Subject: Six-axis collaborative arm for the bench

Hello,

We make small automation kits and sell them through dealers to workshops and technical colleges. Customers now ask for a six-axis collaborative robot arm that loads machines and moves parts while someone works beside it. We expect to sell 300 a year.

It must carry 3 kg, gripper included, with the load's centre up to 60 mm in front of the tool face. Its reach is 540 mm from the shoulder axis to the tool face. We need every joint to manage 120°/s, and the arm to return to a point within ±0.1 mm. It should turn at least 150° to each side, and the forearm's roll must have no dead angle.

The arm goes onto our existing bench plates: four M8 threads on a 170 mm circle, and two opposite 6 mm dowels on the same circle, each 10° from a thread. The base must stand inside a 210 mm circle. Our grippers are held by eight M3 screws on a 58 mm circle. Two people lift the arm out of its box, so please stay under 20 kg.

There is no room for a separate cabinet. Everything belongs inside the arm, with no robot cable outside that could catch. It runs from 110 or 230 V mains through our standard cord with an IEC C13 end, on a 360 W supply. An Ethernet lead and our two-channel stop box also plug in. When the stop is pressed or the mains fails, the arm and its load must stay up.

Workshops are dusty and coolant splashes, so we need IP54. Dealers do the repairs with hand tools. Drive parts should come out without separating the arm's joints.

Regards,
Product management

# The design

## What 3 kg at full stretch asks of each joint

I number the joints J1 (base) to J6 (tool). The links are 220 mm, 238 mm (236 along and 30 up) and 82 mm, which add up to 540 mm. The load's centre is then 600 mm from the shoulder axis.

- J2, the shoulder: the load gives 3 × 9.81 × 0.60 = 17.7 N m. I estimate the links beyond it at 8.5 kg, centred 0.263 m out, which adds 21.9. Together that is 39.6 N m.
- J3, the elbow: 3 × 9.81 × 0.38 = 11.2 N m, plus about 7.9 for the links, gives 19.1 N m.
- J5, the wrist: 3 × 9.81 × 0.142 = 4.2 N m, plus about 0.6, gives 4.8 N m. J4 sees the same when the wrist is bent square and the forearm is level.
- J1 and J6 only accelerate, on a level bench with a centred load.

## Forks, with the motors moved off the axes

The obvious joint has its motor in line with the reducer. At J2 the reducer's input face is 51 mm from the middle, so a 100 mm motor would end at 151 mm. The cover over a belt drive ends at 87 mm. I therefore lay the motor across the link and drive the reducer by a 1:1 belt: 105 mm below J2, 132 mm down the upper arm from J3, and 85.5 mm behind J5. Moving the 0.64 kg J3 motor inward also takes 0.64 × 9.81 × 0.13 = 0.8 N m off J2.

A one-sided joint would need fewer pieces, but the input shaft fills the middle of the reducer and leaves the harness no way through. In a fork, the left cheek holds reducer and belt. The right cheek holds a hollow steel stub in a sealed 40 × 52 × 7 bearing, and the harness goes through the stub.

## Reducers without play

A planetary reducer with 5 arcminutes of play would let the tool face move 540 × 0.00145 = 0.8 mm. That rules it out for ±0.1 mm, so every axis has a 100:1 strain wave unit with its own crossed roller bearing.

- J2: a flat size 20 unit is rated 28 N m, too little for 39.6. The high-torque cup unit gives 52. Its stock flange is 93 mm across and would reach 46.5 mm from the axis, past the centres of two cover screws at 46 mm. I order it with an 85 mm flange.
- J3: the flat size 20 unit's 28 N m covers 19.1.
- J4 to J6: size 14 units give 5.4 N m against 4.8.

At an estimated 70% efficiency, the 200 W motor gives J2 0.64 × 100 × 0.7 = 44.8 N m, and the 100 W motor gives J3 22.4. The 50 W motors of J4 and J5 give 11.2, so there the reducer sets the limit.

J1 uses a hollow unit rated 40 N m, driven beside its bore by a 30:44 belt so that the harness can pass up the middle. I rate this axis at 30 N m. Load and arm come to about 2 kg m² (the load alone is 3 × 0.6² = 1.1), so it accelerates at about 15 rad/s².

At J2, eight M5 screws on a 30 mm circle pass the 82 N m peak to the arm: 82 / (8 × 0.015) = 680 N each. A screw drawn to 6 kN holds about 900 N by friction at 0.15.

## One harness from foot to wrist

A 4 mm power cable and a 3 mm bus cable run from motor to motor. They pass J1 in an acetal sleeve of 16 mm bore, J2, J3 and J5 through the stubs, and J4 in a sleeve of 9 mm bore inside a hollow motor shaft. A slack loop before each stub takes up the turning. Lip seals and the sealed idle bearings close the turning gaps of J1 to J6, and silicone gaskets close the covers, bottom plate and rear panel.

## Ending each turn

J2 and J3 stop on an M10 screw whose end runs in a groove of the inner link, 37 mm from the axis, with a polyurethane buffer at each end. The 82 N m peak puts 2.2 kN on J2's screw. About 3.5 mm from the cheek, that bends its 8.2 mm core to 145 MPa, before any impact. J5 has an M4 screw without buffers. What a blow at full speed does to these screws has still to be worked out, and J5 may need buffers too.

For J4, a fixed stop as wide as an M3 screw head would end the roll near ±169° and leave a dead angle. Instead, one raised screw of the reducer pushes a steel slider along an arc in the forearm. The slider's 72° of travel puts the end at about ±187°. J1 has a 42CrMo4 dog on the deck and a buffered shoe in the turning hub, which meet at 175.5°.

## Castings, bar and sheet for 300 arms

Most links are hollow bodies, wider inside than their openings. A cutter can't reach those hollows, and a die's steel core couldn't be drawn from them. Sand cores can be broken out, and 300 sets a year suit sand casting. The six links and their covers are A356, with walls of 4.5 mm in the links and 3.4 mm in the covers. Faces to be machined get 1.5 mm of stock. Bearing and gear seats are bored afterwards.

Round pieces are turned: stubs, input shafts and tool flange from C45, hub and adapters from 6061. Motor plates, guard and bottom plate are laser cut from 5052. Motors, reducers, belts, bearings and seals are bought.

## Supply, controller and stop circuit in the foot

The 48 V supply lies on the bottom plate, which carries its heat to the foot. The board stands above it, notched round the J1 motor. That motor's plug ends 0.7 mm above the plate. The motors add up to 530 W, so the controller must share out 360 W. Lifting with J2 and J3 together at full speed takes about 39.6 × 2.32 / 0.7 + 19.1 × 2.32 / 0.7 = 195 W at the motor shafts.

Either channel of the stop box removes torque enable and brake supply and opens the motor rail. A resistor on the bottom plate takes the braking energy.

## Building it, and opening it again

The J1 unit, hub, shoulder and motor go into the empty base. Upper arm, elbow and wrist are each set in their fork, the reducer comes in from the left, and its output screws are driven through the open idle side before the stub closes it. J4 and J6 go in as bench-built cartridges. Supply and board follow on the bottom plate, and the covers come last. Slotted motor plates tension the belts, 1.5 mm each way.

## Against the brief

- Payload: enough by calculation without the added brakes, still to be shown with them. J2 has 44 N m for 39.6, J3 22 for 19.1, J4 and J5 5.4 for 4.8. The link masses and the 70% are estimates, and J2's motor needs 39.6 / 44.8 = 88% of its rated torque in a closed shoulder, so its heat has to be tested. Each 0.1 kg of brake at J5 takes 0.1 × 9.81 × 0.458 = 0.45 N m of the 4.4 that J2 has in hand.
- Reach: met, 540 mm.
- Speed: met by rating, except near two ends. The slowest joints are J2 and J3 at 133°/s for the 120 asked. Over the last 30° before their backward ends these two miss it, at 20°/s, until the castings there are cut back. Simultaneous hard accelerations will be slowed to stay within 360 W.
- Repeatability: to be tested.
- Turn to each side: met, 175°. Forearm roll: met, 185° each way.
- Bench plate and gripper patterns: met, with four 9 mm holes for M8 and a 6 mm hole and slot for the dowels on 170 mm, and eight M3 threads on 58 mm. Base: met as drawn, 186 mm across; with the plug's hood it's open, see IP54.
- Mass: 18 kg estimated without the added brakes, to be weighed with them.
- No cabinet, no robot cable outside: met for the arm itself. The tool flange has no connector, so a powered gripper needs its own lead outside, which could catch. Question to product management: will there be such grippers? Then the flange needs a connector and J6 a hollow drive.
- Ethernet and stop box: open. The rear panel has an M8 socket for each. Question to product management: do both leads end in M8 plugs, or must the sockets change?
- Mains, cord and 360 W: met on paper, by a C14 inlet and a 360 W supply for 100 to 240 V. Its temperature in the closed foot must be worked out. A supply this small for its power, and the short hollow J4 motor, must be confirmed with their makers, as must J2's special flange.
- Staying up: partly missed. The brakes hold 100 N m at J2 and 40 at J3, but both act through a belt. J4 and J5 have no brake, so a level 3 kg load can sink at the wrist. Both need one, and those of J2, J3 and J5 must sit on the reducers' input shafts, where a torn or removed belt can't drop the arm or its load; the room for all four has to be worked out. Of this list's changes the model below shows only the tool flange's seal yet, and the brakes, the force limit and the plug's hood hold up its release.
- Working beside people: not shown. The outside is rounded and the stop has two channels, but there is no torque sensing. The controller needs a safety-rated limit on joint torque and speed, with torque sensors if motor current proves too coarse. Contact forces must be tested, and until then the arm needs guarding.
- IP54: missed as drawn. The 0.6 mm gap behind the tool flange would let splashes reach the J6 reducer's output, so a lip seal like J4's sits in the wrist ring and closes it. But the end of a standard C13 cord isn't splash-proof. The rear panel needs a sealed hood round plug and cord, for which inlet and switch, now 1.5 mm apart, must make room; the arm is then to be tested. Like the plug itself, the hood will stand out past the 210 mm circle. Question to product management: is that allowed?
- Repairs: partly met. Belts and the motors of J1, J2, J3 and J5 come out with the joints closed, but for J1's the arm must first come off the bench. The J4 and J6 motors and the reducers don't. Hand tools do for the screws, but J4's wave generator is pressed on, so it must be supplied on its motor, with the adapter already between them. Question to product management: may dealers open a joint for these?

One more weak spot: behind the backward ends of J2 and J3 the castings meet 2 to 3° past the range. The buffers there have only 1 to 2 mm to work in, so until the castings are cut back, the controller must slow both axes to 20°/s over the last 30° before these ends, a limit that isn't in the model yet. With about 2 kg m², J2 then meets its stop with 2 × 0.35² / 2 = 0.12 J, instead of the 2 × 2.32² / 2 = 5.4 J of full speed.

design.py (build123d, millimetres) builds the pieces and their assembly, and ends with product, the parts list, where each made piece names the folder of its shop programs. Its other words: bodies: what moves as one, the first standing still; joins: how the copies of a body hold; joints: a tree, each at 0 in the pose drawn; stops: copies that meet at the end of a range; couples: gears, screws, belts and cables; followers: pushed along until they touch; cables: drawn only; order: each copy with the way it comes from, and how far; show: about six seconds of the product at work; stands: false if it is held, hung or bolted down; mounted: what a wall, door or bench holds; pushed: stays until it is moved on; yearly: how many are made in a year; spec: the ratings, loads, sizes and flows of such a product; drives: what moves each axis; tools: tool points with their payload; unit: two parts of one bought reducer or screw; tolerances: datums, sizes and fits that matter, by piece. Part 1 of 4:

FILE: design.py
"""Six-axis tabletop robot arm: 3 kg, 540 mm, with its supply and controller in the base."""
import math
from dataclasses import dataclass
from functools import cache
from itertools import accumulate

from build123d import *


# ---------------------------------------------------------------- Axes
# Each link is drawn with x forward, y to the left and z up; belts run on the left, cables on the right.
J2_Z, UPPER_ARM, FOREARM_X, FOREARM_Z, HAND = 292, 220, 236, 30, 82
POSE = {"J1": 0, "J2": -13.6, "J3": 31.1, "J4": -5, "J5": -2, "J6": 13}  # from upper arm upright, wrist centre level with J3
J3_SET = round(math.degrees(math.atan(FOREARM_Z / FOREARM_X)), 1)  # the forearm then dips so far; at -90, the middle of the range, J2, J3 and J5 lie in line
RANGE = {"J1": (-175, 175), "J2": (-110, 110), "J3": (-220, 40), "J4": (-185, 185), "J5": (-125, 125), "J6": (-360, 360)}
SPEED = {"J1": 145, "J2": 133, "J3": 133, "J4": 172, "J5": 172, "J6": 210}
RATIO = 100
X, Y, Z, ORIGIN = Vector(1, 0, 0), Vector(0, 1, 0), Vector(0, 0, 1), Vector(0, 0, 0)
UP, DOWN = (Align.CENTER, Align.CENTER, Align.MIN), (Align.CENTER, Align.CENTER, Align.MAX)

# ---------------------------------------------------------------- General
WALL, COVER_WALL, STOCK = 4.5, 3.4, 1.5  # cast walls, and the stock on faces that are machined
LEAD_IN, PILOT_DEPTH, WEB = 0.5, 1.5, 4.5  # chamfer of each seat, depth of a pilot, web under output screws
EDGE_BREAK = 0.3  # chamfer on the cut edges of the castings that a hand meets; it is milled but not drawn
SLIP, PRESS, IDLE_PRESS = 0.02, 0.01, 0.025  # a spigot or journal is this much under its bore; the N7 seats of the small and the large bearings, under their rings
GASKET, GASKET_GAP, GASKET_INSET = 0.5, 0.4, 0.6  # soft silicone, 30 Shore A
PITCH = {2.5: 0.45, 3: 0.5, 4: 0.7, 5: 0.8, 10: 1.5}
CLEAR = {2.5: 2.9, 3: 3.4, 4: 4.5, 5: 5.5}
HEAD = {2.5: (4.5, 2.5, 2), 3: (5.5, 3, 2.5), 4: (7, 4, 3), 5: (8.5, 5, 4), 10: (16, 10, 8)}  # ISO 4762: across, high, key
SINK = {2.5: 5, 3: 6, 4: 8, 5: 10}  # counterbores
DOWELS, DOWEL_PLAY = {2: 6, 4: 10}, 0.05  # ISO 2338, length by diameter; in a blind hole each is pressed home and stands out by its diameter
BUFFER_D, BUFFER_H, STOP_PLAY = 14, 6, 0.2  # polyurethane discs at the stops of J1, J2 and J3, and a stop's play at the end of the range
MARK_WIDTH, MARK_LENGTH = 1, 5  # zero marks across the seams of J1, J2 and J4

# ---------------------------------------------------------------- Base
FOOT_R, FOOT_H, FOOT_BLEND, BARREL_R, BARREL_LOW_R, BASE_H = 93, 12, 4, 72.5, 73.7, 150
TOP_BREAK = 0.8  # chamfer in the J1 seam; the pattern's draft takes most of it
FOOT_CIRCLE, FOOT_HOLE, FOOT_PIN, FOOT_PIN_ANGLE = 170, 9, 6, 35  # four holes for M8; a hole and, opposite, a slot for the table's dowels
FOOT_SPOT, FOOT_SPOT_H, FOOT_SLOT = 17, 0.5, 2  # spot faces for ISO 7089 washers, and the slot's travel
PAD_X, PAD_HALF, PAD_TOP, PAD_CORNER = -78, 30, 67, 10
DECK_Z, DECK_TOP, DECK_FACE, WELL_R = 132, 138.5, 126, 66.5  # deck that carries the J1 reducer
SHOULDER_Z = 151.2
HUB_D, HUB_SPIGOT, HUB_SPIGOT_H, HUB_BOWL, HUB_WEB, HUB_GRIP, HUB_RECESS = 125, 80, 3, 74, 5, 5.3, 1.5
DECK_CIRCLE, HUB_ANGLES, HUB_DOWEL_ANGLE = 112, (15, 42, 138, 165, 195, 222, 318, 345), 180
POST_ANGLES, GUARD_ANGLES, EARTH_ANGLE = (30, 60, 300, 330), (120, 240), 210  # under the deck: posts of the motor plate, posts of the guard, earth screw
J1_SEAL_D, J1_SEAL_Z, J1_SEAL_H = 140, 143, 7
POST_H, POST_STUD, J1_SLEEVE, J4_SLEEVE = 50, 6, (19, 16, 69), (11, 9, 92)  # sleeves: outside, bore, length
BUSH_D, BUSH_L, BUSH_GRIP, BUSH_BORE = 17, 6, 0.08, J4_SLEEVE[0] + 0.2  # guides the free end of the J4 sleeve
FLOOR_D, FLOOR_T, FLOOR_CIRCLE, BORE_LOW_R = 157, 3, 148, 68.3  # bottom plate, and the barrel's bore there
FLAT_SEAL, FLAT_SEAL_H, FLOOR_SEAL_D = 2, 1.6, 143  # gaskets of bottom plate and rear panel, and their rebates
DOG_R, DOG_PLACE, DOG_ANGLE, DOG_H = 50, 90, 4.5, 2.5  # J1 stop: where the deck's dog lies, the angle that a tongue takes up, its height
DOG_L, DOG_W, DOG_T, DOG_SCREWS = 26, 10, 3.5, 18
SHOE_L, SHOE_NECK, SHOE_TRAVEL, SHOE_PLAY = 20, 14, 6, 0.2  # the shoe that slides between buffers in the hub

# ---------------------------------------------------------------- Skins
# Shoulder: z; half depth in the middle and at the cover's seam; crown of the cover; slope at the seam
SHOULDER_ROWS = [(SHOULDER_Z, BARREL_R, 43.5, BARREL_R, 53), (172, 70.5, 43, 74, 44), (194, 65, 43, 76.5, 32), (208, 56, 43, 78.5, 22), (218, 48.5, 43, 80, 14),
                 (232, 44.2, 42.3, 82, 9), (250, 44.8, 43, 84.5, 7), (272, 50.5, 48, 86.5, 6), (286, 52.3, 50.2, 87, 5), (J2_Z, 52.6, 50.5, 87, 5)]
SHOULDER_RIDGE, SHOULDER_FLOOR = [(0, 195), (0, J2_Z)], 8
SHOULDER_NOTCH = [(-76, 188.5), (-18.7, 222.4), (43, 222.4), (60, 205), (74, 365), (-76, 365)]  # the room between the cheeks; its floor falls to the rear for the arm's back
# Upper arm, seen from the side: round the J3 end, round the J2 end, round the heel of the cheeks; ridge of the covers
ARM_UPPER = [(20.3, 104), (19.8, 118), (21, 136), (25.5, 157), (34, 179), (44, 199), (49, 220), (42.4, 244.5), (24.5, 262.4), (0, 269),
             (-24.5, 262.4), (-42.4, 244.5), (-49.3, 218), (-55, 182), (-60, 144), (-62.5, 112), (-62.3, 96)]
ARM_LOWER = [ARM_UPPER[-1], (-59.6, 76), (-55.7, 52), (-52.4, 26), (-49.8, -4), (-35.4, -35.4), (0, -50), (35.4, -35.4), (50, 0), (45, 24),
             (35.5, 46), (27, 70), (22, 90), ARM_UPPER[0]]
ARM_HEEL = [ARM_UPPER[-1], (-58.5, 80), (-46, 67.2), (-28, 59.4), (-8, 57.2), (10.5, 67.5), (19.8, 88), ARM_UPPER[0]]
ARM_RIDGE, ARM_SWELL, ARM_COVER_RISE = [(0, UPPER_ARM), (-11, 182), (-19.5, 140), (-21, 100)], 1.2, 29
ARM_NOTCH = [(-82, 63), (20, 148.6), (34, 112), (66, 150), (72, 290), (-82, 290)]  # the cheeks' inner edges are broken, not blended
# Elbow, forearm and wrist: x; half width; bottom; top; fullness below and above (2 is an ellipse); hollow of the back
NECK_X, NECK_GAP, NECK_R = 88.5, 1, 37
ELBOW_LEAN = 17  # the first section leans back, so that the elbow's top leaves its barrel on a tangent
ELBOW_ROWS = [(0, 44, -49.4, 49.4, 12, 12, -0.5), (8, 44, -46.8, 51.7, 11.5, 11.3, -0.5), (22, 44, -40.6, 55.6, 10, 8.5, -0.5), (38, 43.5, -28.4, 60.4, 7.3, 4.4, -0.5),
              (50, 42, -17.5, 63.6, 4.4, 2.9, -0.3), (62, 39.3, -10.9, 66, 2.9, 2.3, 0), (75, 37.4, -7.8, 66.8, 2.2, 2.05, 0),
              (NECK_X, NECK_R, FOREARM_Z - NECK_R, FOREARM_Z + NECK_R, 2, 2, 0)]
ROOT_X = NECK_X + NECK_GAP - FOREARM_X
FORE_ROWS = [(ROOT_X, NECK_R, -NECK_R, NECK_R, 2, 2, 0), (-138, 38, -37, 37, 2.05, 2.05, 0), (-125, 44.5, -37.3, 37.3, 2.4, 2.4, 0), (-113, 53, -38.5, 38.5, 3.2, 3.2, 1.5),
             (-100, 62, -40, 40, 4.6, 4.6, 3), (-85, 68, -40.5, 40.5, 6, 6, 3.5), (-70, 68, -40.5, 40.5, 6, 6, 3.5), (0, 68, -40, 40, 6, 6, 3.5)]
FORE_RIDGE, FORE_COVER_RISE, SADDLE_X = [(-78, 0), (0, 0)], 25, -59
FORE_NOTCH = [(-98, 60), (SADDLE_X, 17), (SADDLE_X, -17), (-98, -60), (58, -60), (58, 60)]
NOSE_X, RING_D, RING_H, FLANGE_D, FLANGE_GAP = 53, 71, 8, 68, 0.6
RING_SEAL_D, RING_SEAL_H = 67, 2.5  # rebate of the J6 seal in the wrist ring
WRIST_ROWS = [(0, 42, -38.6, 38.6, 12, 12, -0.3), (12, 42, -38.3, 38.3, 10, 10, -0.3), (26, 41.5, -37.5, 37.5, 6, 6, -0.2), (37, 39, -36.8, 36.8, 3.2, 3.2, 0),
              (45, 36.8, -36.2, 36.2, 2.3, 2.3, 0), (NOSE_X, RING_D / 2, -RING_D / 2, RING_D / 2, 2, 2, 0)]
TOOL_CIRCLE, TOOL_HOLES, TOOL_THREAD, TOOL_BORE = 58, 8, 3, 10


# ---------------------------------------------------------------- Drives
@dataclass(frozen=True)
class Gear:
    """A housed strain wave unit, with a crossed roller bearing at its output."""
    size: int
    rated: float  # N m
    peak: float
    body: float
    flange: float
    thick: float
    circle: float  # of the M3 flange screws
    count: int
    reach: float  # from the flange's seat to the output face
    output: float
    out_circle: float
    out_count: int
    out_thread: float
    dowel: float  # in the output, midway between two screws
    dowel_circle: float
    cup: float  # diameter of the flexspline
    cup_depth: float
    pilot: float  # recess in the input face
    grams: tuple  # housing, flexspline, wave generator
    start: float = 15  # angle of the first flange screw
    keyed: bool = True  # the wave generator sits on a key, or else on a flat
    series: str = "flat housed"


@dataclass(frozen=True)
class Motor:
    """A servo motor with its drive and a multi-turn absolute encoder in the same case."""
    watts: int
    torque: float  # N m
    length: float
    grams: tuple  # case, rotor
    brake: float = 0  # N m
    frame: float = 40
    corners: float = 46
    pilot: float = 22  # with 4 x M3 on 32, as on 42 mm brushless motors; J2 has the flange of NEMA 23
    circle: float = 32
    thread: float = 3
    shaft: float = 8
    shaft_length: float = 24
    bore: float = 0
    waist: float = 0  # across the corners behind the flange, where that is less
    sockets: tuple = ((6, 0, 0), (-6, 0, 180))  # in and out, in the rear face: x, y, and the way the cable leaves


@dataclass(frozen=True)
class Stop:
    """A cap screw that is drawn tight on a boss of the right cheek; its end runs in a groove of the link."""
    thread: float
    length: float
    reach: float  # into the groove
    radius: float  # from the joint's axis
    boss: float
    buffered: bool

    groove = property(lambda s: s.thread + 0.8)


@dataclass(frozen=True)
class Fork:
    """A joint in a fork: reducer, belt and motor in the left cheek, a bearing on a hollow stub in the right one."""
    name: str
    gear: Gear
    axis: tuple  # x, z in the fork
    gap: float  # half the width between the cheeks
    seam: float  # half the width over the cheeks
    teeth: int  # of the belt
    heading: float  # from the axis to the motor
    turn: float  # of the motor about its shaft
    ears: tuple  # screws of the motor plate, along and across
    clip: float  # from the axis to the cable clip
    screws: tuple  # of the cover: x, z, and the height of the head's seat
    thread: float
    stop: Stop

    stop_angle = property(lambda s: s.heading - 35)
    stop_top = property(lambda s: s.centre + toward(s.stop_angle) * s.stop.radius - Y * (s.flank - s.stop.reach + s.stop.length))
    motor = property(lambda s: MOTORS[s.name])
    slide = property(lambda s: s.turn - s.heading)  # the belt's direction, as the motor plate sees it
    flank = property(lambda s: s.gap - 1)  # half the width of the link inside
    seat = property(lambda s: s.gap + CHEEK)
    floor = property(lambda s: s.seat + STOCK)
    input_face = property(lambda s: s.seat + s.gear.thick)
    output_face = property(lambda s: s.seat - s.gear.reach)
    motor_face = property(lambda s: s.input_face - 5)
    centres = property(lambda s: (s.teeth - PULLEY_TEETH) * BELT_PITCH / 2)
    centre = property(lambda s: Vector(s.axis[0], 0, s.axis[1]))
    motor_centre = property(lambda s: s.centre + toward(s.heading) * s.centres)


# The stock cup unit has this body, a flange of 93 x 10 and 0.98 kg; it is ordered with a slim flange, which passes the bosses of the cover screws
GEAR_20_CUP = Gear(20, 52, 107, 72, 85, 5, 79, 12, 32, 58, 30, 8, 5, 4, 44, 50, 24, 66, (525, 270, 85), series="slim-flanged high-torque cup")
GEAR_20 = Gear(20, 28, 57, 62, 74, 8, 68, 12, 21.5, 46, 28, 8, 4, 4, 38, 50, 18, 54, (290, 160, 85))
GEAR_14 = Gear(14, 5.4, 19, 50, 62, 5, 56, 8, 16, 34, 22, 12, 2.5, 2, 29, 35, 12.5, 40, (180, 70, 35), 22.5, False)
CAM_FACE, CAM_END, CAM_RECESS, HUB_END, KEYED_HUB_END, PRESSED_HUB_END = 1.5, 7, (23, 3.8), 11.5, 15, 8.5  # wave generators, from the input face
# Hollow unit of J1: flange, its thickness and circle, body, length below the flange, output, its height and circle, input, its length and circle, bore
HOLLOW_FLANGE, HOLLOW_THICK, HOLLOW_CIRCLE, HOLLOW_BODY, HOLLOW_BELOW = 95, 8, 84, 74, 25.5
HOLLOW_OUTPUT, HOLLOW_HEIGHT, HOLLOW_OUT_CIRCLE, HOLLOW_INPUT, HOLLOW_END, HOLLOW_IN_CIRCLE, HOLLOW_SHAFT, HOLLOW_BORE = 62, 19, 46, 34, 31.5, 27.5, 26, 21
J1_DOWEL = 4
MOTORS = {"J1": Motor(100, 0.32, 68, (380, 70)), "J2": Motor(200, 0.64, 100, (1000, 180), 1, 57, 74, 38.1, 66.7, 4, waist=62),
          "J3": Motor(100, 0.32, 102, (560, 80), 0.4), "J4": Motor(50, 0.16, 58, (280, 50), shaft=15, shaft_length=18, bore=12, sockets=((12.5, -7.5, 0), (12.5, 7.5, 0))),
          "J5": Motor(50, 0.16, 58, (300, 45)), "J6": Motor(30, 0.1, 56, (270, 40), shaft_length=17)}
MOTOR_PILOT_H, MOTOR_FLANGE, ROTOR_GAP, PLUG, PLUG_TONGUE, FLAT = 2, 5, 0.3, (9, 14, 7), (6, 12, 4), 0.5
BELT_PITCH, BELT_W, BELT_BACK, BELT_LAND, PULLEY_TEETH, PULLEY_L, J1_PULLEY_TEETH, J1_BELT_TEETH, J1_CENTRES = 3, 9, 0.8, 0.38, 30, 11.6, 44, 67, 44.5
J1_PULLEY_WEB = 6
KEY_L, KEY_W, KEY_SINK, KEY_ROOF = 10, 2, 1.2, 1  # DIN 6885 A, and the depths of its ways in shaft and hub
KEY_GRIP = 0.02  # the way in a shaft is P9
CHEEK, PLATE_T, PLATE_SLOT, MOTOR_ROOM = 5.5, 3, 3, 1  # wall under a reducer's flange; motor plates, the travel that tensions a belt, and the room round a motor beyond that
CAP_T, CAP_RIM, PULLEY_GAP, SHAFT_D, COLLAR_D = 6.5, 3.5, 0.6, 8, 10
CAP_BEARING, TIP_BEARING, IDLE_BEARING = (8, 16, 5), (6, 13, 5), (40, 52, 7)  # bore, outside, width
STUB_FLANGE, STUB_T, STUB_PILOT, STUB_BORE, STUB_CIRCLE = 58, 3, 44, 32, 51
SEAL_W, SEAL_H = 4, 4  # radial seals round the reducers
INPUT_SEAL, INPUT_SEAL_Z, HOLLOW_SEAL = (COLLAR_D, 17, 3), 0.2, (MOTORS["J4"].shaft, 21, 3)  # shaft, outside, width: in the input caps, and on the hollow shaft of J4
LARGE_STOP, SMALL_STOP, IDLE_WALL = Stop(10, 20, 5, 37, 20, True), Stop(4, 12, 2, 33.5, 11, False), 9.5  # the link's wall that holds bearing and groove
SLIDER_R, SLIDER_WAY, SLIDER_DEPTH, SLIDER_SPACER = 28.5, 6, 5, 4  # J4 stop: the slider's way, and the spacer under the raised screw
SLIDER_ARC, SLIDER_LUG, SLIDER_TRAVEL = 100, 36, 36  # degrees: its foot, its lug, and its travel each way
ADAPTER_T, ADAPTER_SPIGOT, MOTOR_WAY, NECK_FLOOR, NECK_SEAL_D, NECK_SEAL_H = 6, 3, 48, 7, 71, 2.5
ACCESS_D = 28  # in the forearm's saddle, for the screws of J4
CLIP_BORE, CLIP_W, CLIP_TAB, CLIP_HEIGHT, CLIP_REACH = 7, 8, 2.4, 4.9, 9.5  # cable clips

J2 = Fork("J2", GEAR_20_CUP, (0, J2_Z), 40.5, 58, 100, -90, 0, ((-33.2, -11), (-33.2, 11), (33.2, 11), (33.2, -11)), 47,
          ((46, J2_Z, 5.6), (-46, J2_Z, 5.6), (-35.5, 158.2, 2.2), (35.5, 158.2, 2.2)), 3, LARGE_STOP)
J3 = Fork("J3", GEAR_20, (0, UPPER_ARM), 40.5, 57, 118, -95, 40, ((-26.5, -8), (26.5, -8), (0, -26.5)), 47,
          ((36.5, 195, 5.6), (-32.3, 249, 5.6), (-56.7, 98, 5.6), (15.7, 96, 5.6)), 3, LARGE_STOP)
J5 = Fork("J5", GEAR_14, (0, 0), 38.5, 51, 87, 180, 90, ((-26, -10), (-26, 10), (26, 10), (26, -10)), 42,
          ((0, 35, 5.6), (-86, 35, 5.6), (-86, -35, 5.6), (0, -35, 5.6)), 2.5, SMALL_STOP)
FORKS = (J2, J3, J5)
RIDGES = {J2: SHOULDER_RIDGE, J3: ARM_RIDGE, J5: FORE_RIDGE}
NOTCHES = {J2: (SHOULDER_NOTCH, 9, 3), J3: (ARM_NOTCH, 12, 5), J5: (FORE_NOTCH, 5, 3)}  # outline, radius of its corners, blend into the cheeks


# ================================================================ Places and features
def toward(angle):
    """A direction in the side view, from forward toward up."""
    return Vector(math.cos(math.radians(angle)), 0, math.sin(math.radians(angle)))


def facing(at, way):
    """A place whose z axis points along way."""
    return Location(Plane(at, x_dir=Y if abs(way.X) > 0.5 else X, z_dir=way))


def around(at, way, circle, angles):
    return [(facing(at, way) * Rot(0, 0, a) * Pos(circle / 2, 0, 0)).position for a in angles]


def even(count, start=0):
    return [start + 360 * k / count for k in range(count)]


def side(y):
    """The sketch plane of the side view, at y."""
    return Plane.XZ.offset(-y)


# ================================================================ Skins
def smooth(rows, count):
    """Rows at even steps of their first column, on curves that pass through the given ones and never overshoot them."""
    steps = [b[0] - a[0] for a, b in zip(rows, rows[1:])]
    rates = [[(v - u) / h for u, v in zip(a, b)] for a, b, h in zip(rows, rows[1:], steps)]
    slopes = [rates[0], *([2 * p * q / (p + q) if p * q > 0 else 0 for p, q in zip(a, b)] for a, b in zip(rates, rates[1:])), rates[-1]]
    out = []
    for i in range(count):
        s, k = i * sum(steps) / (count - 1), 0
        while k < len(steps) - 1 and s > steps[k]:
            s, k = s - steps[k], k + 1
        t, h = s / steps[k], steps[k]
        out.append([(1 + 2 * t) * (1 - t) ** 2 * a + t * (1 - t) ** 2 * h * p + t * t * (3 - 2 * t) * b + t * t * (t - 1) * h * q
                    for a, b, p, q in zip(rows[k], rows[k + 1], slopes[k], slopes[k + 1])])
    return out


def spline(points, closed=False):
    return Edge.make_spline(points, periodic=closed, parameters=list(range(len(points) + closed)))


def arch(half, rise, slope, plane):
    """A full, even bow over a chord of twice half, which leaves the chord at slope."""
    shoulder = max(half - rise / math.tan(math.radians(slope)), 0.3 * half)
    ways = [(plane.x_dir * u + plane.y_dir * v) * 2.04 for u, v in ((half - shoulder, rise), (shoulder, 0), (half - shoulder, -rise))]
    return Edge.make_spline([plane.from_local_coords(p) for p in ((-half, 0), (0, rise), (half, 0))], ways, parameters=[0, 1, 2], scale=False)


def barrel_ended(sections, centre, end=-1):
    """A loft whose section at one end is swung half round the joint's axis."""
    body, last = Solid.make_loft(sections), Face(sections[end])
    half = last.split(Plane(centre, z_dir=Y.cross(last.normal_at())))
    barrels = [Solid.revolve(half, 180, Axis(centre, way)) for way in (Y, -Y)]
    return body.fuse(max(barrels, key=lambda b: (b.center() - body.center()).length))


def slab(low, high):
    """All that lies between two values of y."""
    return Solid.make_box(800, high - low, 800, Plane((-400, low, -400)))


def shoulder_section(z, mid, edge, crown, slope, wall=0):
    lean = math.radians(slope)
    half, rise = J2.seam + STOCK - wall * math.sin(lean), mid - edge + STOCK * math.tan(lean) - wall * (1 - math.cos(lean))
    front, back = (arch(half, rise, slope, Plane((s * (mid - wall - rise), 0, z), x_dir=-Y * s, z_dir=Z)) for s in (1, -1))
    return Wire([front, Edge.make_line(front @ 1, back @ 0), back, Edge.make_line(back @ 1, front @ 0)])


@cache
def shoulder_skin():
    return barrel_ended([shoulder_section(*row) for row in smooth(SHOULDER_ROWS, 30)], J2.centre) & slab(-J2.seam, J2.seam)


def shoulder_dome(wall=0):
    """The shoulder cover's outside or, with wall, its inside. Its lower end is drafted, and stands clear of the hub."""
    sections = []
    for z, mid, edge, crown, slope in smooth(SHOULDER_ROWS, 20):
        bow = arch(edge - wall / math.cos(math.radians(slope)), crown - J2.seam - GASKET_GAP - wall, 90 - slope, Plane((0, J2.seam + GASKET_GAP, z)))
        sections.append(Wire([bow, Edge.make_line(bow @ 1, bow @ 0)]))
    return barrel_ended(sections, J2.centre).split(Plane((0, J2.seam, SHOULDER_Z + 0.5 + wall), z_dir=(0, -0.02, 1)))


@cache
def arm_outlines():
    """Points and outward normals along the three lines of the upper arm's side view."""
    up, lines = Vector(-0.05, 0, 1), []
    for points, count, way in ((ARM_UPPER, 48, up), (ARM_LOWER, 32, -up), (ARM_HEEL, 16, -up)):
        run = list(accumulate(map(math.dist, points, points[1:]), initial=0))
        line = Edge.make_spline([Vector(x, 0, z) for x, z in points], [way, -way], parameters=run, scale=False)
        lines.append([(line @ (k / count), Y.cross(line % (k / count))) for k in range(count + 1)])
    return lines


def arm_edge(outline, y, wall=0, flare=0):
    """One of those lines at y. The arm swells toward its middle; the heel flares into the flank."""
    out = ARM_SWELL * (1 - (y / J2.flank) ** 2) - wall
    return spline([p + Y * y + n * (out + flare * math.sin(math.pi * (k / (len(outline) - 1)) ** 2.5) ** 2) for k, (p, n) in enumerate(outline)])


def arm_section(y, wall=0):
    return Wire([arm_edge(line, y, wall) for line in arm_outlines()[:2]])


def arm_body(half, wall=0):
    return Solid.make_loft([arm_section(half * k / 2, wall) for k in range(-2, 3)])


def arm_cheeks():
    upper, _, heel = arm_outlines()
    levels = [(J2.flank + (J3.seam - J2.flank) * k / 4, 3 * (1 - k / 4) ** 3) for k in range(5)]
    return [Solid.make_loft([Wire([arm_edge(upper, s * y), arm_edge(heel, s * y, flare=flare)]) for y, flare in levels]) for s in (1, -1)]


@cache
def arm_skin():
    return arm_body(J2.flank).fuse(*arm_cheeks())


def oval(x, half, bottom, top, below, above, hollow, wall=0, draft=0):
    """A section across x, between an ellipse and a rectangle. draft: the slope that a pattern has from y = 0."""
    half, high, halves = half - wall, (top - bottom) / 2 - wall, []
    for s in (1, -1):
        points = []
        for k in range(25):
            cos, sin = math.cos(math.pi * k / 24), math.sin(math.pi * k / 24)
            full = above if cos > 0 else below
            r = (abs(cos) ** full + abs(sin) ** full) ** (-1 / full)
            y = half * r * sin
            dip = hollow * math.cos(math.pi / 2 * min(y / J5.gap, 1)) ** 2 + draft * (y - half / 2)
            points.append(Vector(x, s * y, (top + bottom) / 2 + (high - dip) * r * cos))
        ways = [Vector(0, s * end, -draft) * (half * math.pi / 24) for end in (1, -1)]
        halves.append(Edge.make_spline(points, ways, parameters=list(range(25)), scale=False))
    return Wire(halves)


def oval_body(rows, count, end, wall=0, draft=0):
    sections = []
    for row in smooth(rows, count):
        lean = ELBOW_LEAN * (1 - row[0] / NECK_X) ** 2 if rows is ELBOW_ROWS else 0
        sections.append(oval(*row, wall, draft).rotate(Axis(X * row[0], -Y), lean))
    return barrel_ended(sections, ORIGIN, end)


@cache
def elbow_skin(stock=0, draft=0):
    return oval_body(ELBOW_ROWS, 16, 0, draft=draft) & slab(-J3.flank - stock, J3.flank + stock)


@cache
def forearm_skin():
    return oval_body(FORE_ROWS, 22, -1) & slab(-J5.seam, J5.seam)


@cache
def wrist_skin(stock=0, draft=0):
    return oval_body(WRIST_ROWS, 12, 0, draft=draft) & slab(-J5.flank - stock, J5.flank + stock)


@cache
def seam_face(fork):
    """The flat of the left cheek, on which gasket and cover lie."""
    skin = {"J2": shoulder_skin, "J3": arm_skin, "J5": forearm_skin}[fork.name]()
    return skin.faces().filter_by(lambda f: abs(f.center().Y - fork.seam) < 0.01)[0]


def eased(loop, passes):
    for _ in range(passes):
        loop = [(loop[k - 1] + loop[k] * 2 + loop[(k + 1) % len(loop)]) / 4 for k in range(len(loop))]
    return loop


@cache
def spokes(fork, count):
    """Points evenly round the seam, each with its root on the cover's ridge."""
    ridge = Edge.make_spline([Vector(x, fork.seam, z) for x, z in RIDGES[fork]]).positions([k / 200 for k in range(201)])
    points = [Vector(p.X, fork.seam, p.Z) for p in seam_face(fork).outer_wire().positions([k / count for k in range(count)])]
    return list(zip(points, eased([min(ridge, key=lambda q: (q - p).length) for p in points], count // 10)))


@cache
def rim(fork, width, boss=0):
    """The face inside the seam's outline that leaves a rim of that width, and a boss of that radius round each cover screw."""
    lines, points = spokes(fork, 200), []
    for k, (point, root) in enumerate(lines):
        way, along = (root - point).normalized(), (lines[(k + 1) % len(lines)][0] - lines[k - 1][0]).normalized()
        depth = width / max(way.cross(along).length, 0.7)
        for screw in (Vector(x, fork.seam, z) - point for x, z, _ in fork.screws):
            if screw.length < 16 and screw.cross(way).length < boss:
                depth = max(depth, screw.dot(way) + math.sqrt(boss ** 2 - screw.cross(way).length ** 2))
        points.append(point + way * depth)
    return Face(Wire([spline(eased(points, 2), True)]))


def tray(fork, draft=0):
    """The opening of a cheek."""
    return rim(fork, WALL + draft, 1.5 * fork.thread + draft)


def pillow(fork, rise, wall=0):
    """A cover's dome: contours that close in from the seam's outline on the ridge."""
    lines = [(p + (q - p).normalized() * wall, q) for p, q in spokes(fork, 64)]
    half = sum((p - q).length for p, q in lines) / len(lines)
    bow = arch(half, rise - GASKET_GAP - wall, 85, Plane.XY).positions([0.031 * k for k in range(16)])
    return Solid.make_loft([Wire([spline([q - (p - q) * (v.X / half) + Y * (GASKET_GAP + v.Y) for p, q in lines], True)]) for v in bow])


@cache
def dome(fork, wall=0):
    return shoulder_dome(wall) if fork is J2 else pillow(fork, ARM_COVER_RISE if fork is J3 else FORE_COVER_RISE, wall)


def notch(fork, grown=False):
    """The room between a fork's cheeks; grown, it includes the walls round it. It is drafted from the parting, except in the forearm."""
    points, corner, blend = NOTCHES[fork]
    with BuildPart() as room:
        with BuildSketch(Plane.XZ) as outline:
            Polygon(*points, align=None)
            fillet(outline.vertices(), corner)
            if grown:
                offset(amount=WALL)
        extrude(amount=fork.floor if grown else fork.gap, both=True, taper=0.7 * (fork is not J5))
        ends = room.faces().filter_by(Plane.XZ)
        fillet([e for end in ends for e in end.edges()], blend + 3 * grown)
    return room.part


# ================================================================ Machined features
def turned(profile):
    """A solid of revolution about z, from corners (diameter, z) or (diameter, z, chamfer)."""
    return Solid.revolve(Face(Wire.make_polygon([(d / 2, 0, z) for d, z in chamfered(profile)])), 360, Axis.Z)


def chamfered(profile):
    points = []
    for before, (d, z, *cut), after in zip(profile[-1:] + profile, profile, profile[1:] + profile[:1]):
        ways = [Vector((p[0] - d) / 2, p[1] - z).normalized() * cut[0] for p in (before, after)] if cut else [ORIGIN]
        points += [(d + 2 * way.X, z + way.Y) for way in ways]
    return points


@dataclass
class Holes:
    """Like holes in a face that looks along way: drilled, tapped, reamed, or sunk with a flat floor or a cone."""
    name: str
    way: Vector
    at: list
    d: float
    depth: float
    kind: str = "drill"
    above: float = 0  # how far the metal may stand over the mouths

    @property
    def run_out(self):
        return 3 * PITCH[self.d] if self.kind == "tap" else 1

    def cutters(self):
        profile = [(0, self.above), (self.d, self.above), (self.d, -self.depth), (0, -self.depth)]
        if self.kind == "countersink":
            profile = [(0, 0), (self.d, 0), (0, -self.d / 2)]
        elif self.kind in ("tap", "ream"):
            core, end = self.d - (PITCH[self.d] if self.kind == "tap" else 0.2), -self.depth - self.run_out
            profile[3:] = [(core, -self.depth), (core, end), (0, end - 0.18 * core)]
        cutter = turned(profile)
        return [facing(p, self.way) * cutter for p in self.at]

    def threads(self):
        return [{"male": False, "d": self.d, "pitch": PITCH[self.d], "from": p, "to": p - self.way * self.depth} for p in self.at]


@dataclass
class Seat:
    """A stepped bore: steps are (diameter, depth) from the mouth inward; fits are the diameters that are bored H7, with a lead-in."""
    name: str
    way: Vector
    at: Vector
    steps: tuple
    fits: tuple = ()
    above: float = 0

    def cutters(self):
        profile, mouth = [(0, self.above)], 0
        for d, depth in self.steps:
            lead = LEAD_IN * (d in self.fits)
            corners = [(d + 2 * lead, self.above)] * bool(self.above and not mouth) + [(d + 2 * lead, -mouth)] + [(d, -mouth - lead)] * bool(lead)
            profile, mouth = profile + corners + [(d, -depth)], depth
        return [facing(self.at, self.way) * turned(profile + [(0, -mouth)])]


def machine(*features):
    """Cuts the features from the part that is being built."""
    add([cutter for feature in features for cutter in feature.cutters()], mode=Mode.SUBTRACT)


def rod(at, way, d, length):
    return Solid.make_cylinder(d / 2, length, Plane(at, z_dir=way))


def prism(face, low, high):
    """A face of the side view, drawn out from y = low to high."""
    return Solid.extrude(Pos(0, low - face.center().Y, 0) * face, Y * (high - low))


# ================================================================ Base
PANEL_SCREWS = [Vector(PAD_X, s * y, z) for y, z in ((24, 17.5), (19, 62.5)) for s in (1, -1)]
PANEL_WINDOW, PANEL_LAND = (((0, 41), (50.6, 33)), ((2.5, 24.6), (31, 18))), 2.4  # two rectangles: middle in y and z, size; the rebate round them
FLOOR_ANGLES, FLOOR_Z = even(6, 30), FLOOR_T + 0.3  # the top of the bottom plate
J1_BORE = Seat("J1 reducer", -Z, Z * DECK_Z, ((HOLLOW_BODY, DECK_TOP + STOCK - DECK_Z + 1),), (HOLLOW_BODY,))
J1_TRACK = Seat("top of the deck", Z, Z * (DECK_TOP + STOCK), ((DECK_FACE, STOCK),), above=1)
J1_FACE = Seat("underside of the deck", -Z, Z * (DECK_Z - STOCK), ((DECK_FACE, STOCK),), above=1)
FLOOR_RECESS = Seat("recess for the bottom plate", -Z, ORIGIN, ((FLOOR_D + 0.6, FLOOR_Z), (FLOOR_SEAL_D, FLOOR_Z + FLAT_SEAL_H)))
J1_SEAL_SEAT = Seat("J1 seal", Z, Z * BASE_H, ((J1_SEAL_D, BASE_H - J1_SEAL_Z),), (J1_SEAL_D,))
FLOOR_THREADS = Holes("bottom plate", -Z, around(Z * FLOOR_Z, -Z, FLOOR_CIRCLE, FLOOR_ANGLES), 3, 6, "tap")
FOOT_BOLTS = Holes("foot bolts", -Z, around(ORIGIN, Z, FOOT_CIRCLE, even(4, 45)), FOOT_HOLE, FOOT_H + 2)
FOOT_SPOTS = Holes("foot bolts", Z, [p + Z * FOOT_H for p in FOOT_BOLTS.at], FOOT_SPOT, FOOT_SPOT_H, "sink", 1)
FOOT_DOWEL = Holes("table's dowel", -Z, around(ORIGIN, Z, FOOT_CIRCLE, [FOOT_PIN_ANGLE]), FOOT_PIN, FOOT_H + 1, "ream")
DOG = Rot(0, 0, DOG_PLACE) * Pos(DOG_R, 0, DECK_TOP)
DOG_POINTS = [Vector(0, s * DOG_SCREWS / 2, -DOG_T) for s in (1, -1)]
DECK_HOLES = [Holes("J1 reducer", Z, around(Z * DECK_TOP, Z, HOLLOW_CIRCLE, even(12)), 3, 8, "tap"),
              Holes("posts and earth screw", Z, around(Z * DECK_TOP, Z, DECK_CIRCLE, (*POST_ANGLES, *GUARD_ANGLES, EARTH_ANGLE)), 4, 8.5, "tap"),
              Holes("way to the shoulder screws", Z, around(Z * DECK_TOP, Z, DECK_CIRCLE, HUB_ANGLES), 8, 8),
              Holes("stop dog", Z, [(DOG * Pos(p)).position for p in DOG_POINTS], CLEAR[3], 4)]
PANEL_THREADS = Holes("rear panel", -X, PANEL_SCREWS, 3, 6, "tap")


def zero_mark(at, way):
    """A half-round groove that runs from a seam into the link; at lies on the skin."""
    return Holes("zero mark", way, [at], MARK_WIDTH, MARK_LENGTH, "mark")


BASE_MARK = zero_mark(Vector(BARREL_R, 0, BASE_H), Z)


def base_skin(draft=0, stock=0):
    """draft, stock: what the pattern has more on the barrel and on the pad."""
    with BuildPart() as skin:
        with BuildSketch(Plane.XZ) as section:
            Polygon((0, 0), (FOOT_R, 0), (FOOT_R - 0.2, FOOT_H), (BARREL_LOW_R + draft, FOOT_H), (BARREL_R - draft, BASE_H), (0, BASE_H), align=None)
            blend, edge = section.vertices().group_by(Axis.Y)[1].sort_by(Axis.X)
            fillet(blend, FOOT_BLEND)
            fillet(edge, 1.5)
        revolve(axis=Axis.Z)
        with BuildPart():  # connector pad
            with BuildSketch(Plane.YZ.offset(PAD_X - 2 * stock)) as front:
                Polygon((-PAD_HALF - 0.5, FOOT_H / 2), (PAD_HALF + 0.5, FOOT_H / 2), (PAD_HALF - 0.5, PAD_TOP), (0.5 - PAD_HALF, PAD_TOP), align=None)
                fillet(front.vertices().group_by(Axis.Y)[-1], PAD_CORNER)
            extrude(amount=20)
            if stock:
                split(bisect_by=Plane((PAD_X - stock, 0, PAD_TOP / 2), z_dir=toward(-1)))
    return skin.part


def base_room():
    """What the core leaves free under the deck."""
    with BuildPart() as room:
        with BuildSketch(Plane.XZ) as section:
            Polygon((0, -STOCK), (BORE_LOW_R, -STOCK), (BARREL_R - WALL, DECK_Z - STOCK), (0, DECK_Z - STOCK), align=None)
            fillet(section.vertices().group_by(Axis.Y)[-1].sort_by(Axis.X)[-1], 3)
        revolve(axis=Axis.Z)
    return room.part


def base_well():
    """The hollow over the deck, in which the hub turns."""
    with BuildPart() as well:
        with Locations((0, 0, DECK_TOP + STOCK)):
            Cone(WELL_R, WELL_R + 0.5, BASE_H + STOCK - DECK_TOP, align=UP)
        fillet(well.edges().group_by(Axis.Z)[0], 3)
    return well.part


def panel_window(more=0):
    with BuildSketch(Plane.YZ.offset(PAD_X)) as window:
        for middle, (wide, high) in PANEL_WINDOW:
            with Locations(middle):
                RectangleRounded(wide + 2 * more, high + 2 * more, 3.2 + more)
    return window.sketch.face()


def slot(place, length, width, angle=0):
    """A face with round ends, about a place."""
    with BuildSketch(Plane(place)) as outline:
        SlotOverall(length, width, angle)
    return outline.sketch.face()


FOOT_WAY = slot(Rot(0, 0, FOOT_PIN_ANGLE) * Pos(-FOOT_CIRCLE / 2, 0), FOOT_PIN + FOOT_SLOT, FOOT_PIN)
DOG_POCKET = slot(DOG, DOG_L + 0.1, DOG_W + 0.1, 90)


def make_base():
    with BuildPart() as base:
        add(base_skin())
        chamfer(base.edges().group_by(Axis.Z)[-1], TOP_BREAK)
        add([base_room(), base_well()], mode=Mode.SUBTRACT)
        extrude(panel_window(), amount=17, dir=X, mode=Mode.SUBTRACT)
        extrude(panel_window(PANEL_LAND), amount=FLAT_SEAL_H, dir=X, mode=Mode.SUBTRACT)
        machine(FLOOR_RECESS, J1_FACE, J1_TRACK, J1_BORE, J1_SEAL_SEAT)
        extrude(DOG_POCKET, amount=-DOG_T, mode=Mode.SUBTRACT)
        extrude(FOOT_WAY, amount=FOOT_H + 1, mode=Mode.SUBTRACT)
        machine(FLOOR_THREADS, FOOT_BOLTS, FOOT_DOWEL, *DECK_HOLES, PANEL_THREADS, BASE_MARK)
        machine(FOOT_SPOTS)
    return base.part


# ================================================================ What the three forks share
def motor_place(fork):
    """On the motor's face: z along its shaft, x along the plate."""
    return Location(Plane(fork.motor_centre + Y * fork.motor_face, x_dir=toward(fork.turn), z_dir=Y))


def plate_outline(motor, ears, slot_angle, margin=0, travel=0):
    """A motor plate: a rounded polygon over the motor's screws and over its own slots; with travel, all that it sweeps."""
    along = Vector(0.5, 0).rotate(Axis.Z, slot_angle)
    corners = [Vector(ear) + along * (s * PLATE_SLOT) for ear in ears for s in (1, -1)] + around(ORIGIN, Z, motor.circle + motor.thread - 1, even(4, 45))
    corners = [p + along * shift for p in corners for shift in {travel, -travel}]
    corners.sort(key=lambda p: math.atan2(p.Y, p.X))
    while hollow := [k for k, p in enumerate(corners) if (p - corners[k - 1]).cross(corners[(k + 1) % len(corners)] - p).Z < 0.01]:
        del corners[hollow[0]]
    with BuildSketch() as outline:
        Polygon(*corners, align=None)
        offset(amount=4 + margin)
    return outline.sketch.face()


def plate_seat(fork, margin=0.4):
    return motor_place(fork) * plate_outline(fork.motor, fork.ears, fork.slide, margin, PLATE_SLOT)


def clip_point(fork):
    """Where the cables pass through their clip in the right cheek."""
    return fork.centre + toward(fork.heading) * fork.clip - Y * (fork.floor + CLIP_HEIGHT)


def cheek_seats(fork):
    """The reducer's seat on the left and the stub's on the right."""
    through, over = STOCK + CHEEK + 2, fork.seam - fork.floor + 1
    return (Seat(f"{fork.name} reducer", Y, fork.centre + Y * fork.floor, ((fork.gear.flange + 1, STOCK), (fork.gear.body, through)), (fork.gear.body,), over),
            Seat(f"{fork.name} stub", -Y, fork.centre - Y * fork.floor, ((STUB_FLANGE + 1, STOCK), (STUB_PILOT, through)), (STUB_PILOT,), over))


def stop_seat(fork):
    return Seat("seat of the stop screw", -Y, fork.stop_top - Y * STOCK, ((fork.stop.boss + 2, STOCK),), above=1)


def cheek_holes(fork):
    gear, clip = fork.gear, clip_point(fork) + Y * CLIP_HEIGHT + toward(fork.heading + 90) * CLIP_REACH
    return [Holes("reducer", Y, around(fork.centre + Y * fork.seat, Y, gear.circle, even(gear.count, gear.start)), 3, CHEEK + 1, "tap"),
            Holes("motor plate", Y, [(motor_place(fork) * Pos(*ear)).position for ear in fork.ears], 3, 6, "tap"),
            Holes("stub", -Y, around(fork.centre - Y * fork.seat, -Y, STUB_CIRCLE, even(4, 45)), 3, CHEEK + 1, "tap"),
            Holes("stop screw", -Y, [fork.stop_top], fork.stop.thread, STOCK - fork.stop_top.Y - fork.gap + 2 * PITCH[fork.stop.thread], "tap"),
            Holes("cable clip", -Y, [clip], 3, STOCK + CHEEK + 1, "tap"),
            *(Holes("cover", Y * s, [Vector(x, s * fork.seam, z) for x, z, _ in fork.screws], fork.thread, 7, "tap") for s in (1, -1))]


def fork_room(fork, body, ends):
    """The core of a fork: its body's hollow, and a tray in each cheek out to ends. The left tray has a floor, with a window for the motor."""
    with BuildPart() as floor:
        add(slab(fork.floor - 6, fork.floor))
        if fork.motor_face > fork.seat:  # a pad under the motor plate
            add(prism(plate_seat(fork, -0.1), fork.floor - 3, fork.motor_face + STOCK))
        with BuildSketch(Plane(motor_place(fork))) as window:
            travel = Vector(PLATE_SLOT, 0).rotate(Axis.Z, fork.slide)
            Rectangle(fork.motor.frame + 2 * MOTOR_ROOM + abs(travel.X), fork.motor.frame + 2 * MOTOR_ROOM + abs(travel.Y))
            SlotCenterToCenter(PLATE_SLOT, fork.motor.corners + 2 * MOTOR_ROOM, fork.slide, mode=Mode.INTERSECT)
        extrude(amount=12, both=True, mode=Mode.SUBTRACT)
    with BuildPart() as room:
        add(prism(tray(fork), -ends, ends))
        add(body)
        add(floor.part, mode=Mode.SUBTRACT)
        add(notch(fork, grown=True), mode=Mode.SUBTRACT)
        if fork.motor.waist:  # the flange's corners reach into the wall
            extrude(window.sketch, amount=-MOTOR_FLANGE - 1)
        with Locations(facing(stop_seat(fork).at, Y)):  # boss of the stop screw
            Cone(fork.stop.boss / 2, fork.stop.boss / 2 + 0.5, -stop_seat(fork).at.Y - fork.seat, align=UP, mode=Mode.SUBTRACT)
    return room.part


def machine_cheeks(fork):
    extrude(plate_seat(fork), amount=fork.seam, dir=Y, mode=Mode.SUBTRACT)
    machine(*cheek_seats(fork))
    machine(stop_seat(fork))
    machine(*cheek_holes(fork))


# ================================================================ What the three links inside them share
def hub_seats(fork):
    """On the left a cup for seal and reducer, with the output's pilot; on the right the bearing's seat, and through it a spot face for the output screws."""
    gear, deep, (_, outside, wide) = fork.gear, fork.flank - fork.output_face, IDLE_BEARING
    seal = gear.body + 2 * SEAL_W
    return (Seat(f"{fork.name} output", Y, Y * fork.flank, ((seal, SEAL_H), (gear.body + 2, deep - PILOT_DEPTH), (gear.output, deep)), (seal, gear.output)),
            Seat(f"{fork.name} bearing", -Y, -Y * fork.flank, ((outside - IDLE_PRESS, wide), (outside - 4, IDLE_WALL + 1)), (outside - IDLE_PRESS,)),
            Seat("spot face for the output screws", -Y, Y * (fork.output_face - WEB - STOCK), ((gear.out_circle + SINK[gear.out_thread], STOCK),), above=1))


def output_holes(gear, face, way, depth=WEB + STOCK + 1):
    return Holes("output screws", way, around(face, way, gear.out_circle, even(gear.out_count)), CLEAR[gear.out_thread], depth)


def dowel_point(gear):
    """On the output's face, as the reducer sees it."""
    return around(Z * (gear.thick + gear.reach), Z, gear.dowel_circle, [180 / gear.out_count])[0]


def dowel_hole(gear, unit, depth):
    """In what sits on the output of a reducer that lies at unit."""
    return Holes("dowel", -Plane(unit).z_dir, [(unit * Pos(dowel_point(gear))).position], gear.dowel + DOWEL_PLAY, depth, "ream")


def hub_holes(fork):
    return output_holes(fork.gear, Y * fork.output_face, Y), dowel_hole(fork.gear, facing(Y * fork.input_face, -Y), WEB + STOCK + 1)


def stop_arc(fork):
    """The angles of the groove's ends, as the link sees them: the ends of the stop screw's run or, further on, the middles of the buffers."""
    stop = fork.stop
    further = math.degrees(2 * math.asin(((stop.thread + BUFFER_D) / 2 + STOP_PLAY) / (2 * stop.radius))) * stop.buffered
    return [fork.stop_angle + end + J3_SET * (fork is J3) + s * further for end, s in zip(RANGE[fork.name], (-1, 1))]


def buffer_points(fork):
    return [toward(angle) * fork.stop.radius - Y * fork.flank for angle in stop_arc(fork)] * fork.stop.buffered


def hub_walls(fork, radius):
    """The metal round a link's seats, which its core leaves standing. In the elbow the web is a boss, so that the J4 motor passes."""
    web, floor = Y * (fork.output_face - WEB - STOCK), Y * (fork.output_face + PILOT_DEPTH - WALL)
    left = [rod(floor, Y, 2 * radius, 40), rod(web, Y, fork.gear.output + WALL, 40)] if fork is J3 else [rod(web, Y, 2 * radius, 40)]
    return [*left, rod(Y * (IDLE_WALL - fork.flank), -Y, 2 * max(radius, fork.stop.radius + WALL), 20)]


def stop_groove(fork):
    start, end = stop_arc(fork)
    with BuildSketch(side(-fork.flank)) as groove:
        with BuildLine():
            outer, inner = (CenterArc((0, 0), fork.stop.radius + s * fork.stop.groove / 2, start, end - start) for s in (1, -1))
            TangentArc(outer @ 1, inner @ 1, tangent=outer % 1)
            TangentArc(outer @ 0, inner @ 0, tangent=-(outer % 0))
        make_face()
        if fork.stop.buffered:
            with Locations(*[(p.X, p.Z) for p in buffer_points(fork)]):
                Circle(BUFFER_D / 2)
    return groove.sketch.face()


def machine_hub(fork):
    add(prism(stop_groove(fork), -fork.flank - 1, fork.stop.reach + 1 - fork.flank), mode=Mode.SUBTRACT)
    machine(*hub_seats(fork))
    machine(*hub_holes(fork))


def motor_seat(name, face, depth, rebate=()):
    """The mouth of a link that takes a coaxial drive: a pilot for the adapter, a way for the motor, and threads in the floor between."""
    floor = around(face - X * depth, X, GEAR_14.circle, even(GEAR_14.count, GEAR_14.start))
    return (Seat(name, X, face, (*rebate, (GEAR_14.flange, depth), (MOTOR_WAY, depth + NECK_FLOOR + 1)), (GEAR_14.flange,)),
            Holes(name, X, floor, 3, NECK_FLOOR + 1, "tap"))


# ================================================================ Shoulder
SHOULDER_SEAT = Seat("hub's spigot", -Z, Z * SHOULDER_Z, ((HUB_SPIGOT, SHOULDER_FLOOR + 1),), (HUB_SPIGOT,))
SHOULDER_THREADS = Holes("hub", -Z, around(Z * SHOULDER_Z, Z, DECK_CIRCLE, HUB_ANGLES), 4, SHOULDER_FLOOR + 1.5, "tap")
SHOULDER_DOWEL = Holes("hub's dowel", -Z, around(Z * SHOULDER_Z, Z, DECK_CIRCLE, [HUB_DOWEL_ANGLE]), J1_DOWEL + DOWEL_PLAY, J1_DOWEL + 0.5, "ream")
SHOULDER_MARKS = (zero_mark(Vector(BARREL_R - 0.1, 0, SHOULDER_Z), -Z), zero_mark(Vector(51.6, J2.gap, J2_Z), -Y))

def shoulder_room(ends):
    body = Solid.make_loft([shoulder_section(*row, wall=WALL) for row in smooth(SHOULDER_ROWS[:6], 16)])
    return fork_room(J2, body & Solid.make_box(200, 2 * J2.gap, 200, Plane((-100, -J2.gap, SHOULDER_Z + SHOULDER_FLOOR))), ends)


def make_shoulder():
    with BuildPart() as shoulder:
        add(shoulder_skin())
        add(notch(J2), mode=Mode.SUBTRACT)
        add(shoulder_room(J2.seam + 1), mode=Mode.SUBTRACT)
        machine_cheeks(J2)
        machine(SHOULDER_SEAT, SHOULDER_THREADS, SHOULDER_DOWEL, *SHOULDER_MARKS)
    return shoulder.part


# ================================================================ Upper arm
FEED_RIB_R, FEED_RIB_D, FEED_RIB_ANGLES = 38, 40, (0, 180)  # two round ribs in the J2 barrel, through which the risers feed the bearing's wall
ARM_MARK = zero_mark(Vector(50.1, J2.flank, 0), Y)


def arm_room(ends):
    ribs = [rod(toward(angle) * (FEED_RIB_R + FEED_RIB_D / 2) - Y * J2.flank, Y, FEED_RIB_D, 2 * J2.flank) for angle in FEED_RIB_ANGLES]
    return fork_room(J3, arm_body(J2.flank - WALL, WALL).cut(*hub_walls(J2, 48)).cut(*ribs), ends)


def make_upper_arm():
    with BuildPart() as arm:
        add(arm_skin())
        add(notch(J3), mode=Mode.SUBTRACT)
        add(arm_room(J3.seam + 1), mode=Mode.SUBTRACT)
        machine_cheeks(J3)
        machine_hub(J2)
        machine(ARM_MARK)
    return arm.part


# ================================================================ Elbow
NECK = Vector(NECK_X, 0, FOREARM_Z)
J4_FACE = NECK - X * NECK_SEAL_H  # input face of the J4 reducer
J4_SEAT = motor_seat("J4 drive", NECK, NECK_SEAL_H + ADAPTER_T, [(NECK_SEAL_D, NECK_SEAL_H)])
ELBOW_MARK = zero_mark(NECK + Y * NECK_R, X)


def barrel_room(rows, count, fork, radius, end):
    """The core of elbow or wrist, up to x = end."""
    with BuildPart() as room:
        add(oval_body(rows, count, 0, WALL))
        add(Solid.make_box(200, 2 * (fork.flank - WALL), 400, Plane((end - 200, WALL - fork.flank, -200))), mode=Mode.INTERSECT)
        add(hub_walls(fork, radius), mode=Mode.SUBTRACT)
    return room.part


def elbow_room():
    return barrel_room(ELBOW_ROWS, 16, J3, 48, J4_FACE.X - ADAPTER_T - NECK_FLOOR)


def make_elbow():
    with BuildPart() as elbow:
        add(elbow_skin())
        add(elbow_room(), mode=Mode.SUBTRACT)
        machine_hub(J3)
        machine(*J4_SEAT, ELBOW_MARK)
    return elbow.part


# ================================================================ Forearm
def cup_steps(start, raised=0):
    """The hollow of what covers a size 14 reducer from start above its input face: round the screw heads, round the body, on the output."""
    gear = GEAR_14
    return (gear.flange + 1, gear.thick + 3.5 + raised - start), (gear.body + 2, gear.thick + gear.reach - PILOT_DEPTH - start), (gear.output, gear.thick + gear.reach - start)


J4_OUTPUT_X = J4_FACE.X + GEAR_14.thick + GEAR_14.reach - FOREARM_X
J4_WEB_X = J4_OUTPUT_X + WEB
ROOT_SEAT = Seat("J4 output", -X, X * ROOT_X, (*cup_steps(NECK_SEAL_H + NECK_GAP, SLIDER_SPACER), (J4_SLEEVE[0], J4_WEB_X + STOCK + 1 - ROOT_X)), (GEAR_14.output, J4_SLEEVE[0]))
ROOT_UNIT = facing(X * (J4_FACE.X - FOREARM_X), X)
ROOT_HOLES = [output_holes(GEAR_14, X * J4_OUTPUT_X, -X), dowel_hole(GEAR_14, ROOT_UNIT, GEAR_14.dowel + 0.5)]
SLIDER_FLOOR = ROOT_UNIT * Pos(0, 0, cup_steps(0, SLIDER_SPACER)[0][1] + SLIDER_DEPTH) * Rot(0, 0, GEAR_14.start + 180)  # opposite the raised screw
ROOT_SPOT = Seat("spot face for the output screws", X, X * (J4_WEB_X + STOCK), ((GEAR_14.out_circle + SINK[2.5], STOCK),), above=1)
ACCESS = Seat("way to the J4 screws", X, X * SADDLE_X, ((ACCESS_D, WALL + 1),), above=1)
FOREARM_MARK = zero_mark(Vector(ROOT_X, NECK_R + 0.1, 0), -X)


def slider_outline(arc, width, plane=Plane.XY):
    with BuildSketch(plane) as outline:
        with BuildLine():
            middle = CenterArc((0, 0), SLIDER_R, -arc / 2, arc)
        SlotArc(middle, width)
    return outline.sketch.face()


SLIDER_POCKET = slider_outline(SLIDER_ARC + 2 * SLIDER_TRAVEL, SLIDER_WAY - 0.1, Plane(SLIDER_FLOOR))


def forearm_room(ends):
    bounds = Solid.make_box(100, 2 * J5.gap, 200, Plane((J4_WEB_X + STOCK, -J5.gap, -100)))
    return fork_room(J5, Solid.make_loft([oval(*row, wall=WALL) for row in smooth(FORE_ROWS, 22)]) & bounds, ends)


def make_forearm():
    with BuildPart() as forearm:
        add(forearm_skin())
        add(notch(J5), mode=Mode.SUBTRACT)
        add(forearm_room(J5.seam + 1), mode=Mode.SUBTRACT)
        machine_cheeks(J5)
        machine(ROOT_SEAT, ROOT_SPOT, ACCESS)
        extrude(SLIDER_POCKET, amount=SLIDER_DEPTH + 1, dir=-X, mode=Mode.SUBTRACT)
        machine(*ROOT_HOLES, FOREARM_MARK)
    return forearm.part


SLIDER_W, SLIDER_FOOT, SLIDER_H, SLIDER_PLAY = SLIDER_WAY - 0.3, SLIDER_DEPTH - 1, SLIDER_DEPTH + SLIDER_SPACER, 0.2
SLIDER_RAMP, SLIDER_RAMP_ANGLE = 1, 30  # lead-in round the top of the lug, which rides onto the screw heads: depth, and slope to the top


def make_stop_slider():
    """Ends the turn of J4 beyond half a turn each way: one raised screw of the reducer meets its lug, and pushes it to the end of its way in the forearm.
    The heads of the other screws keep it in."""
    with BuildPart() as slider:
        extrude(slider_outline(SLIDER_ARC, SLIDER_W), amount=SLIDER_FOOT, dir=Z)
        extrude(slider_outline(SLIDER_LUG, SLIDER_W), amount=SLIDER_H, dir=Z)
        top = slider.faces().sort_by(Axis.Z)[-1]
        chamfer(top.edges(), SLIDER_RAMP / math.tan(math.radians(SLIDER_RAMP_ANGLE)), SLIDER_RAMP, reference=top)
    return slider.part


# ================================================================ Wrist
J6_FACE = X * (NOSE_X + ADAPTER_T - ADAPTER_SPIGOT)  # input face of the J6 reducer
J6_SEAT = motor_seat("J6 drive", X * NOSE_X, ADAPTER_SPIGOT + 0.3)


def wrist_room():
    return barrel_room(WRIST_ROWS, 12, J5, 37, NOSE_X - ADAPTER_SPIGOT - NECK_FLOOR)


def make_wrist():
    with BuildPart() as wrist:
        add(wrist_skin())
        add(wrist_room(), mode=Mode.SUBTRACT)
        machine_hub(J5)
        machine(*J6_SEAT)
    return wrist.part


# ================================================================ Covers and gaskets
def cover_notches(fork):
    """A pocket for each screw's head, on its seat; where the cover is steep it runs out to the edge."""
    faces = []
    for x, z, seat in fork.screws:
        screw = Vector(x, fork.seam, z)
        way = (screw - min(spokes(fork, 200), key=lambda line: (line[0] - screw).length)[1]).normalized()
        wide, run = HEAD[fork.thread][0] + 0.9, 6 if seat > 3 else 0
        with BuildSketch(Plane(screw + way * run / 2 + Y * (GASKET_GAP + seat), x_dir=way, z_dir=Y)) as pocket:
            SlotOverall(wide + run, wide) if run else Circle(wide / 2)
        faces.append(pocket.sketch.face())
    return faces


def cover_holes(fork):
    return Holes("screws", -Y, [Vector(x, fork.seam + GASKET_GAP, z) for x, z, _ in fork.screws], CLEAR[fork.thread], 8)


CAP_ROOM = Seat("room for the input cap", -Y, Y * (J5.seam + GASKET_GAP), ((J5.gear.flange + 1.6, 2),))  # it cuts two bosses


@cache
def cover_room(fork):
    with BuildPart() as room:
        add(dome(fork, COVER_WALL))
        with Locations(*[facing(Vector(x, fork.seam - 1, z), Y) for x, z, _ in fork.screws]):  # bosses
            Cone(2.4 * fork.thread - 2.3, 2.4 * fork.thread - 1.3, 30, align=UP, mode=Mode.SUBTRACT)
    return room.part


@cache
def cover_casting(fork):
    return dome(fork).cut(cover_room(fork))


@cache
def make_cover(fork):
    with BuildPart() as cover:
        add(cover_casting(fork))
        extrude(cover_notches(fork), amount=30, dir=Y, mode=Mode.SUBTRACT)
        machine(cover_holes(fork), *[CAP_ROOM] * (fork is J5))
    return cover.part


def make_shoulder_cover():
    return make_cover(J2)


def make_left_arm_cover():
    return make_cover(J3)


def make_right_arm_cover():
    with BuildPart() as cover:
        add(mirror(make_cover(J3), about=Plane.XZ, mode=Mode.PRIVATE))
    return cover.part


def make_forearm_cover():
    return make_cover(J5)


def make_gasket(fork):
    """It lies about y = 0."""
    with BuildPart() as gasket:
        with BuildSketch(side(GASKET / 2)):
            add(side(fork.seam).to_local_coords(rim(fork, GASKET_INSET)))
            add(side(fork.seam).to_local_coords(tray(fork, 0.2)), mode=Mode.SUBTRACT)
            with Locations(*[(x, z) for x, z, _ in fork.screws]):
                Circle(fork.thread / 2 + 0.1, mode=Mode.SUBTRACT)
        extrude(amount=GASKET)
    return gasket.part


# ================================================================ Turned pieces
# Profiles are (diameter, z) or (diameter, z, chamfer). Pieces on a reducer have z = 0 on its input face, and z toward its output.
def flange_holes(gear, z, depth):
    return Holes("reducer screws", -Z, around(Z * z, -Z, gear.circle, even(gear.count, gear.start)), CLEAR[3], depth + 1)
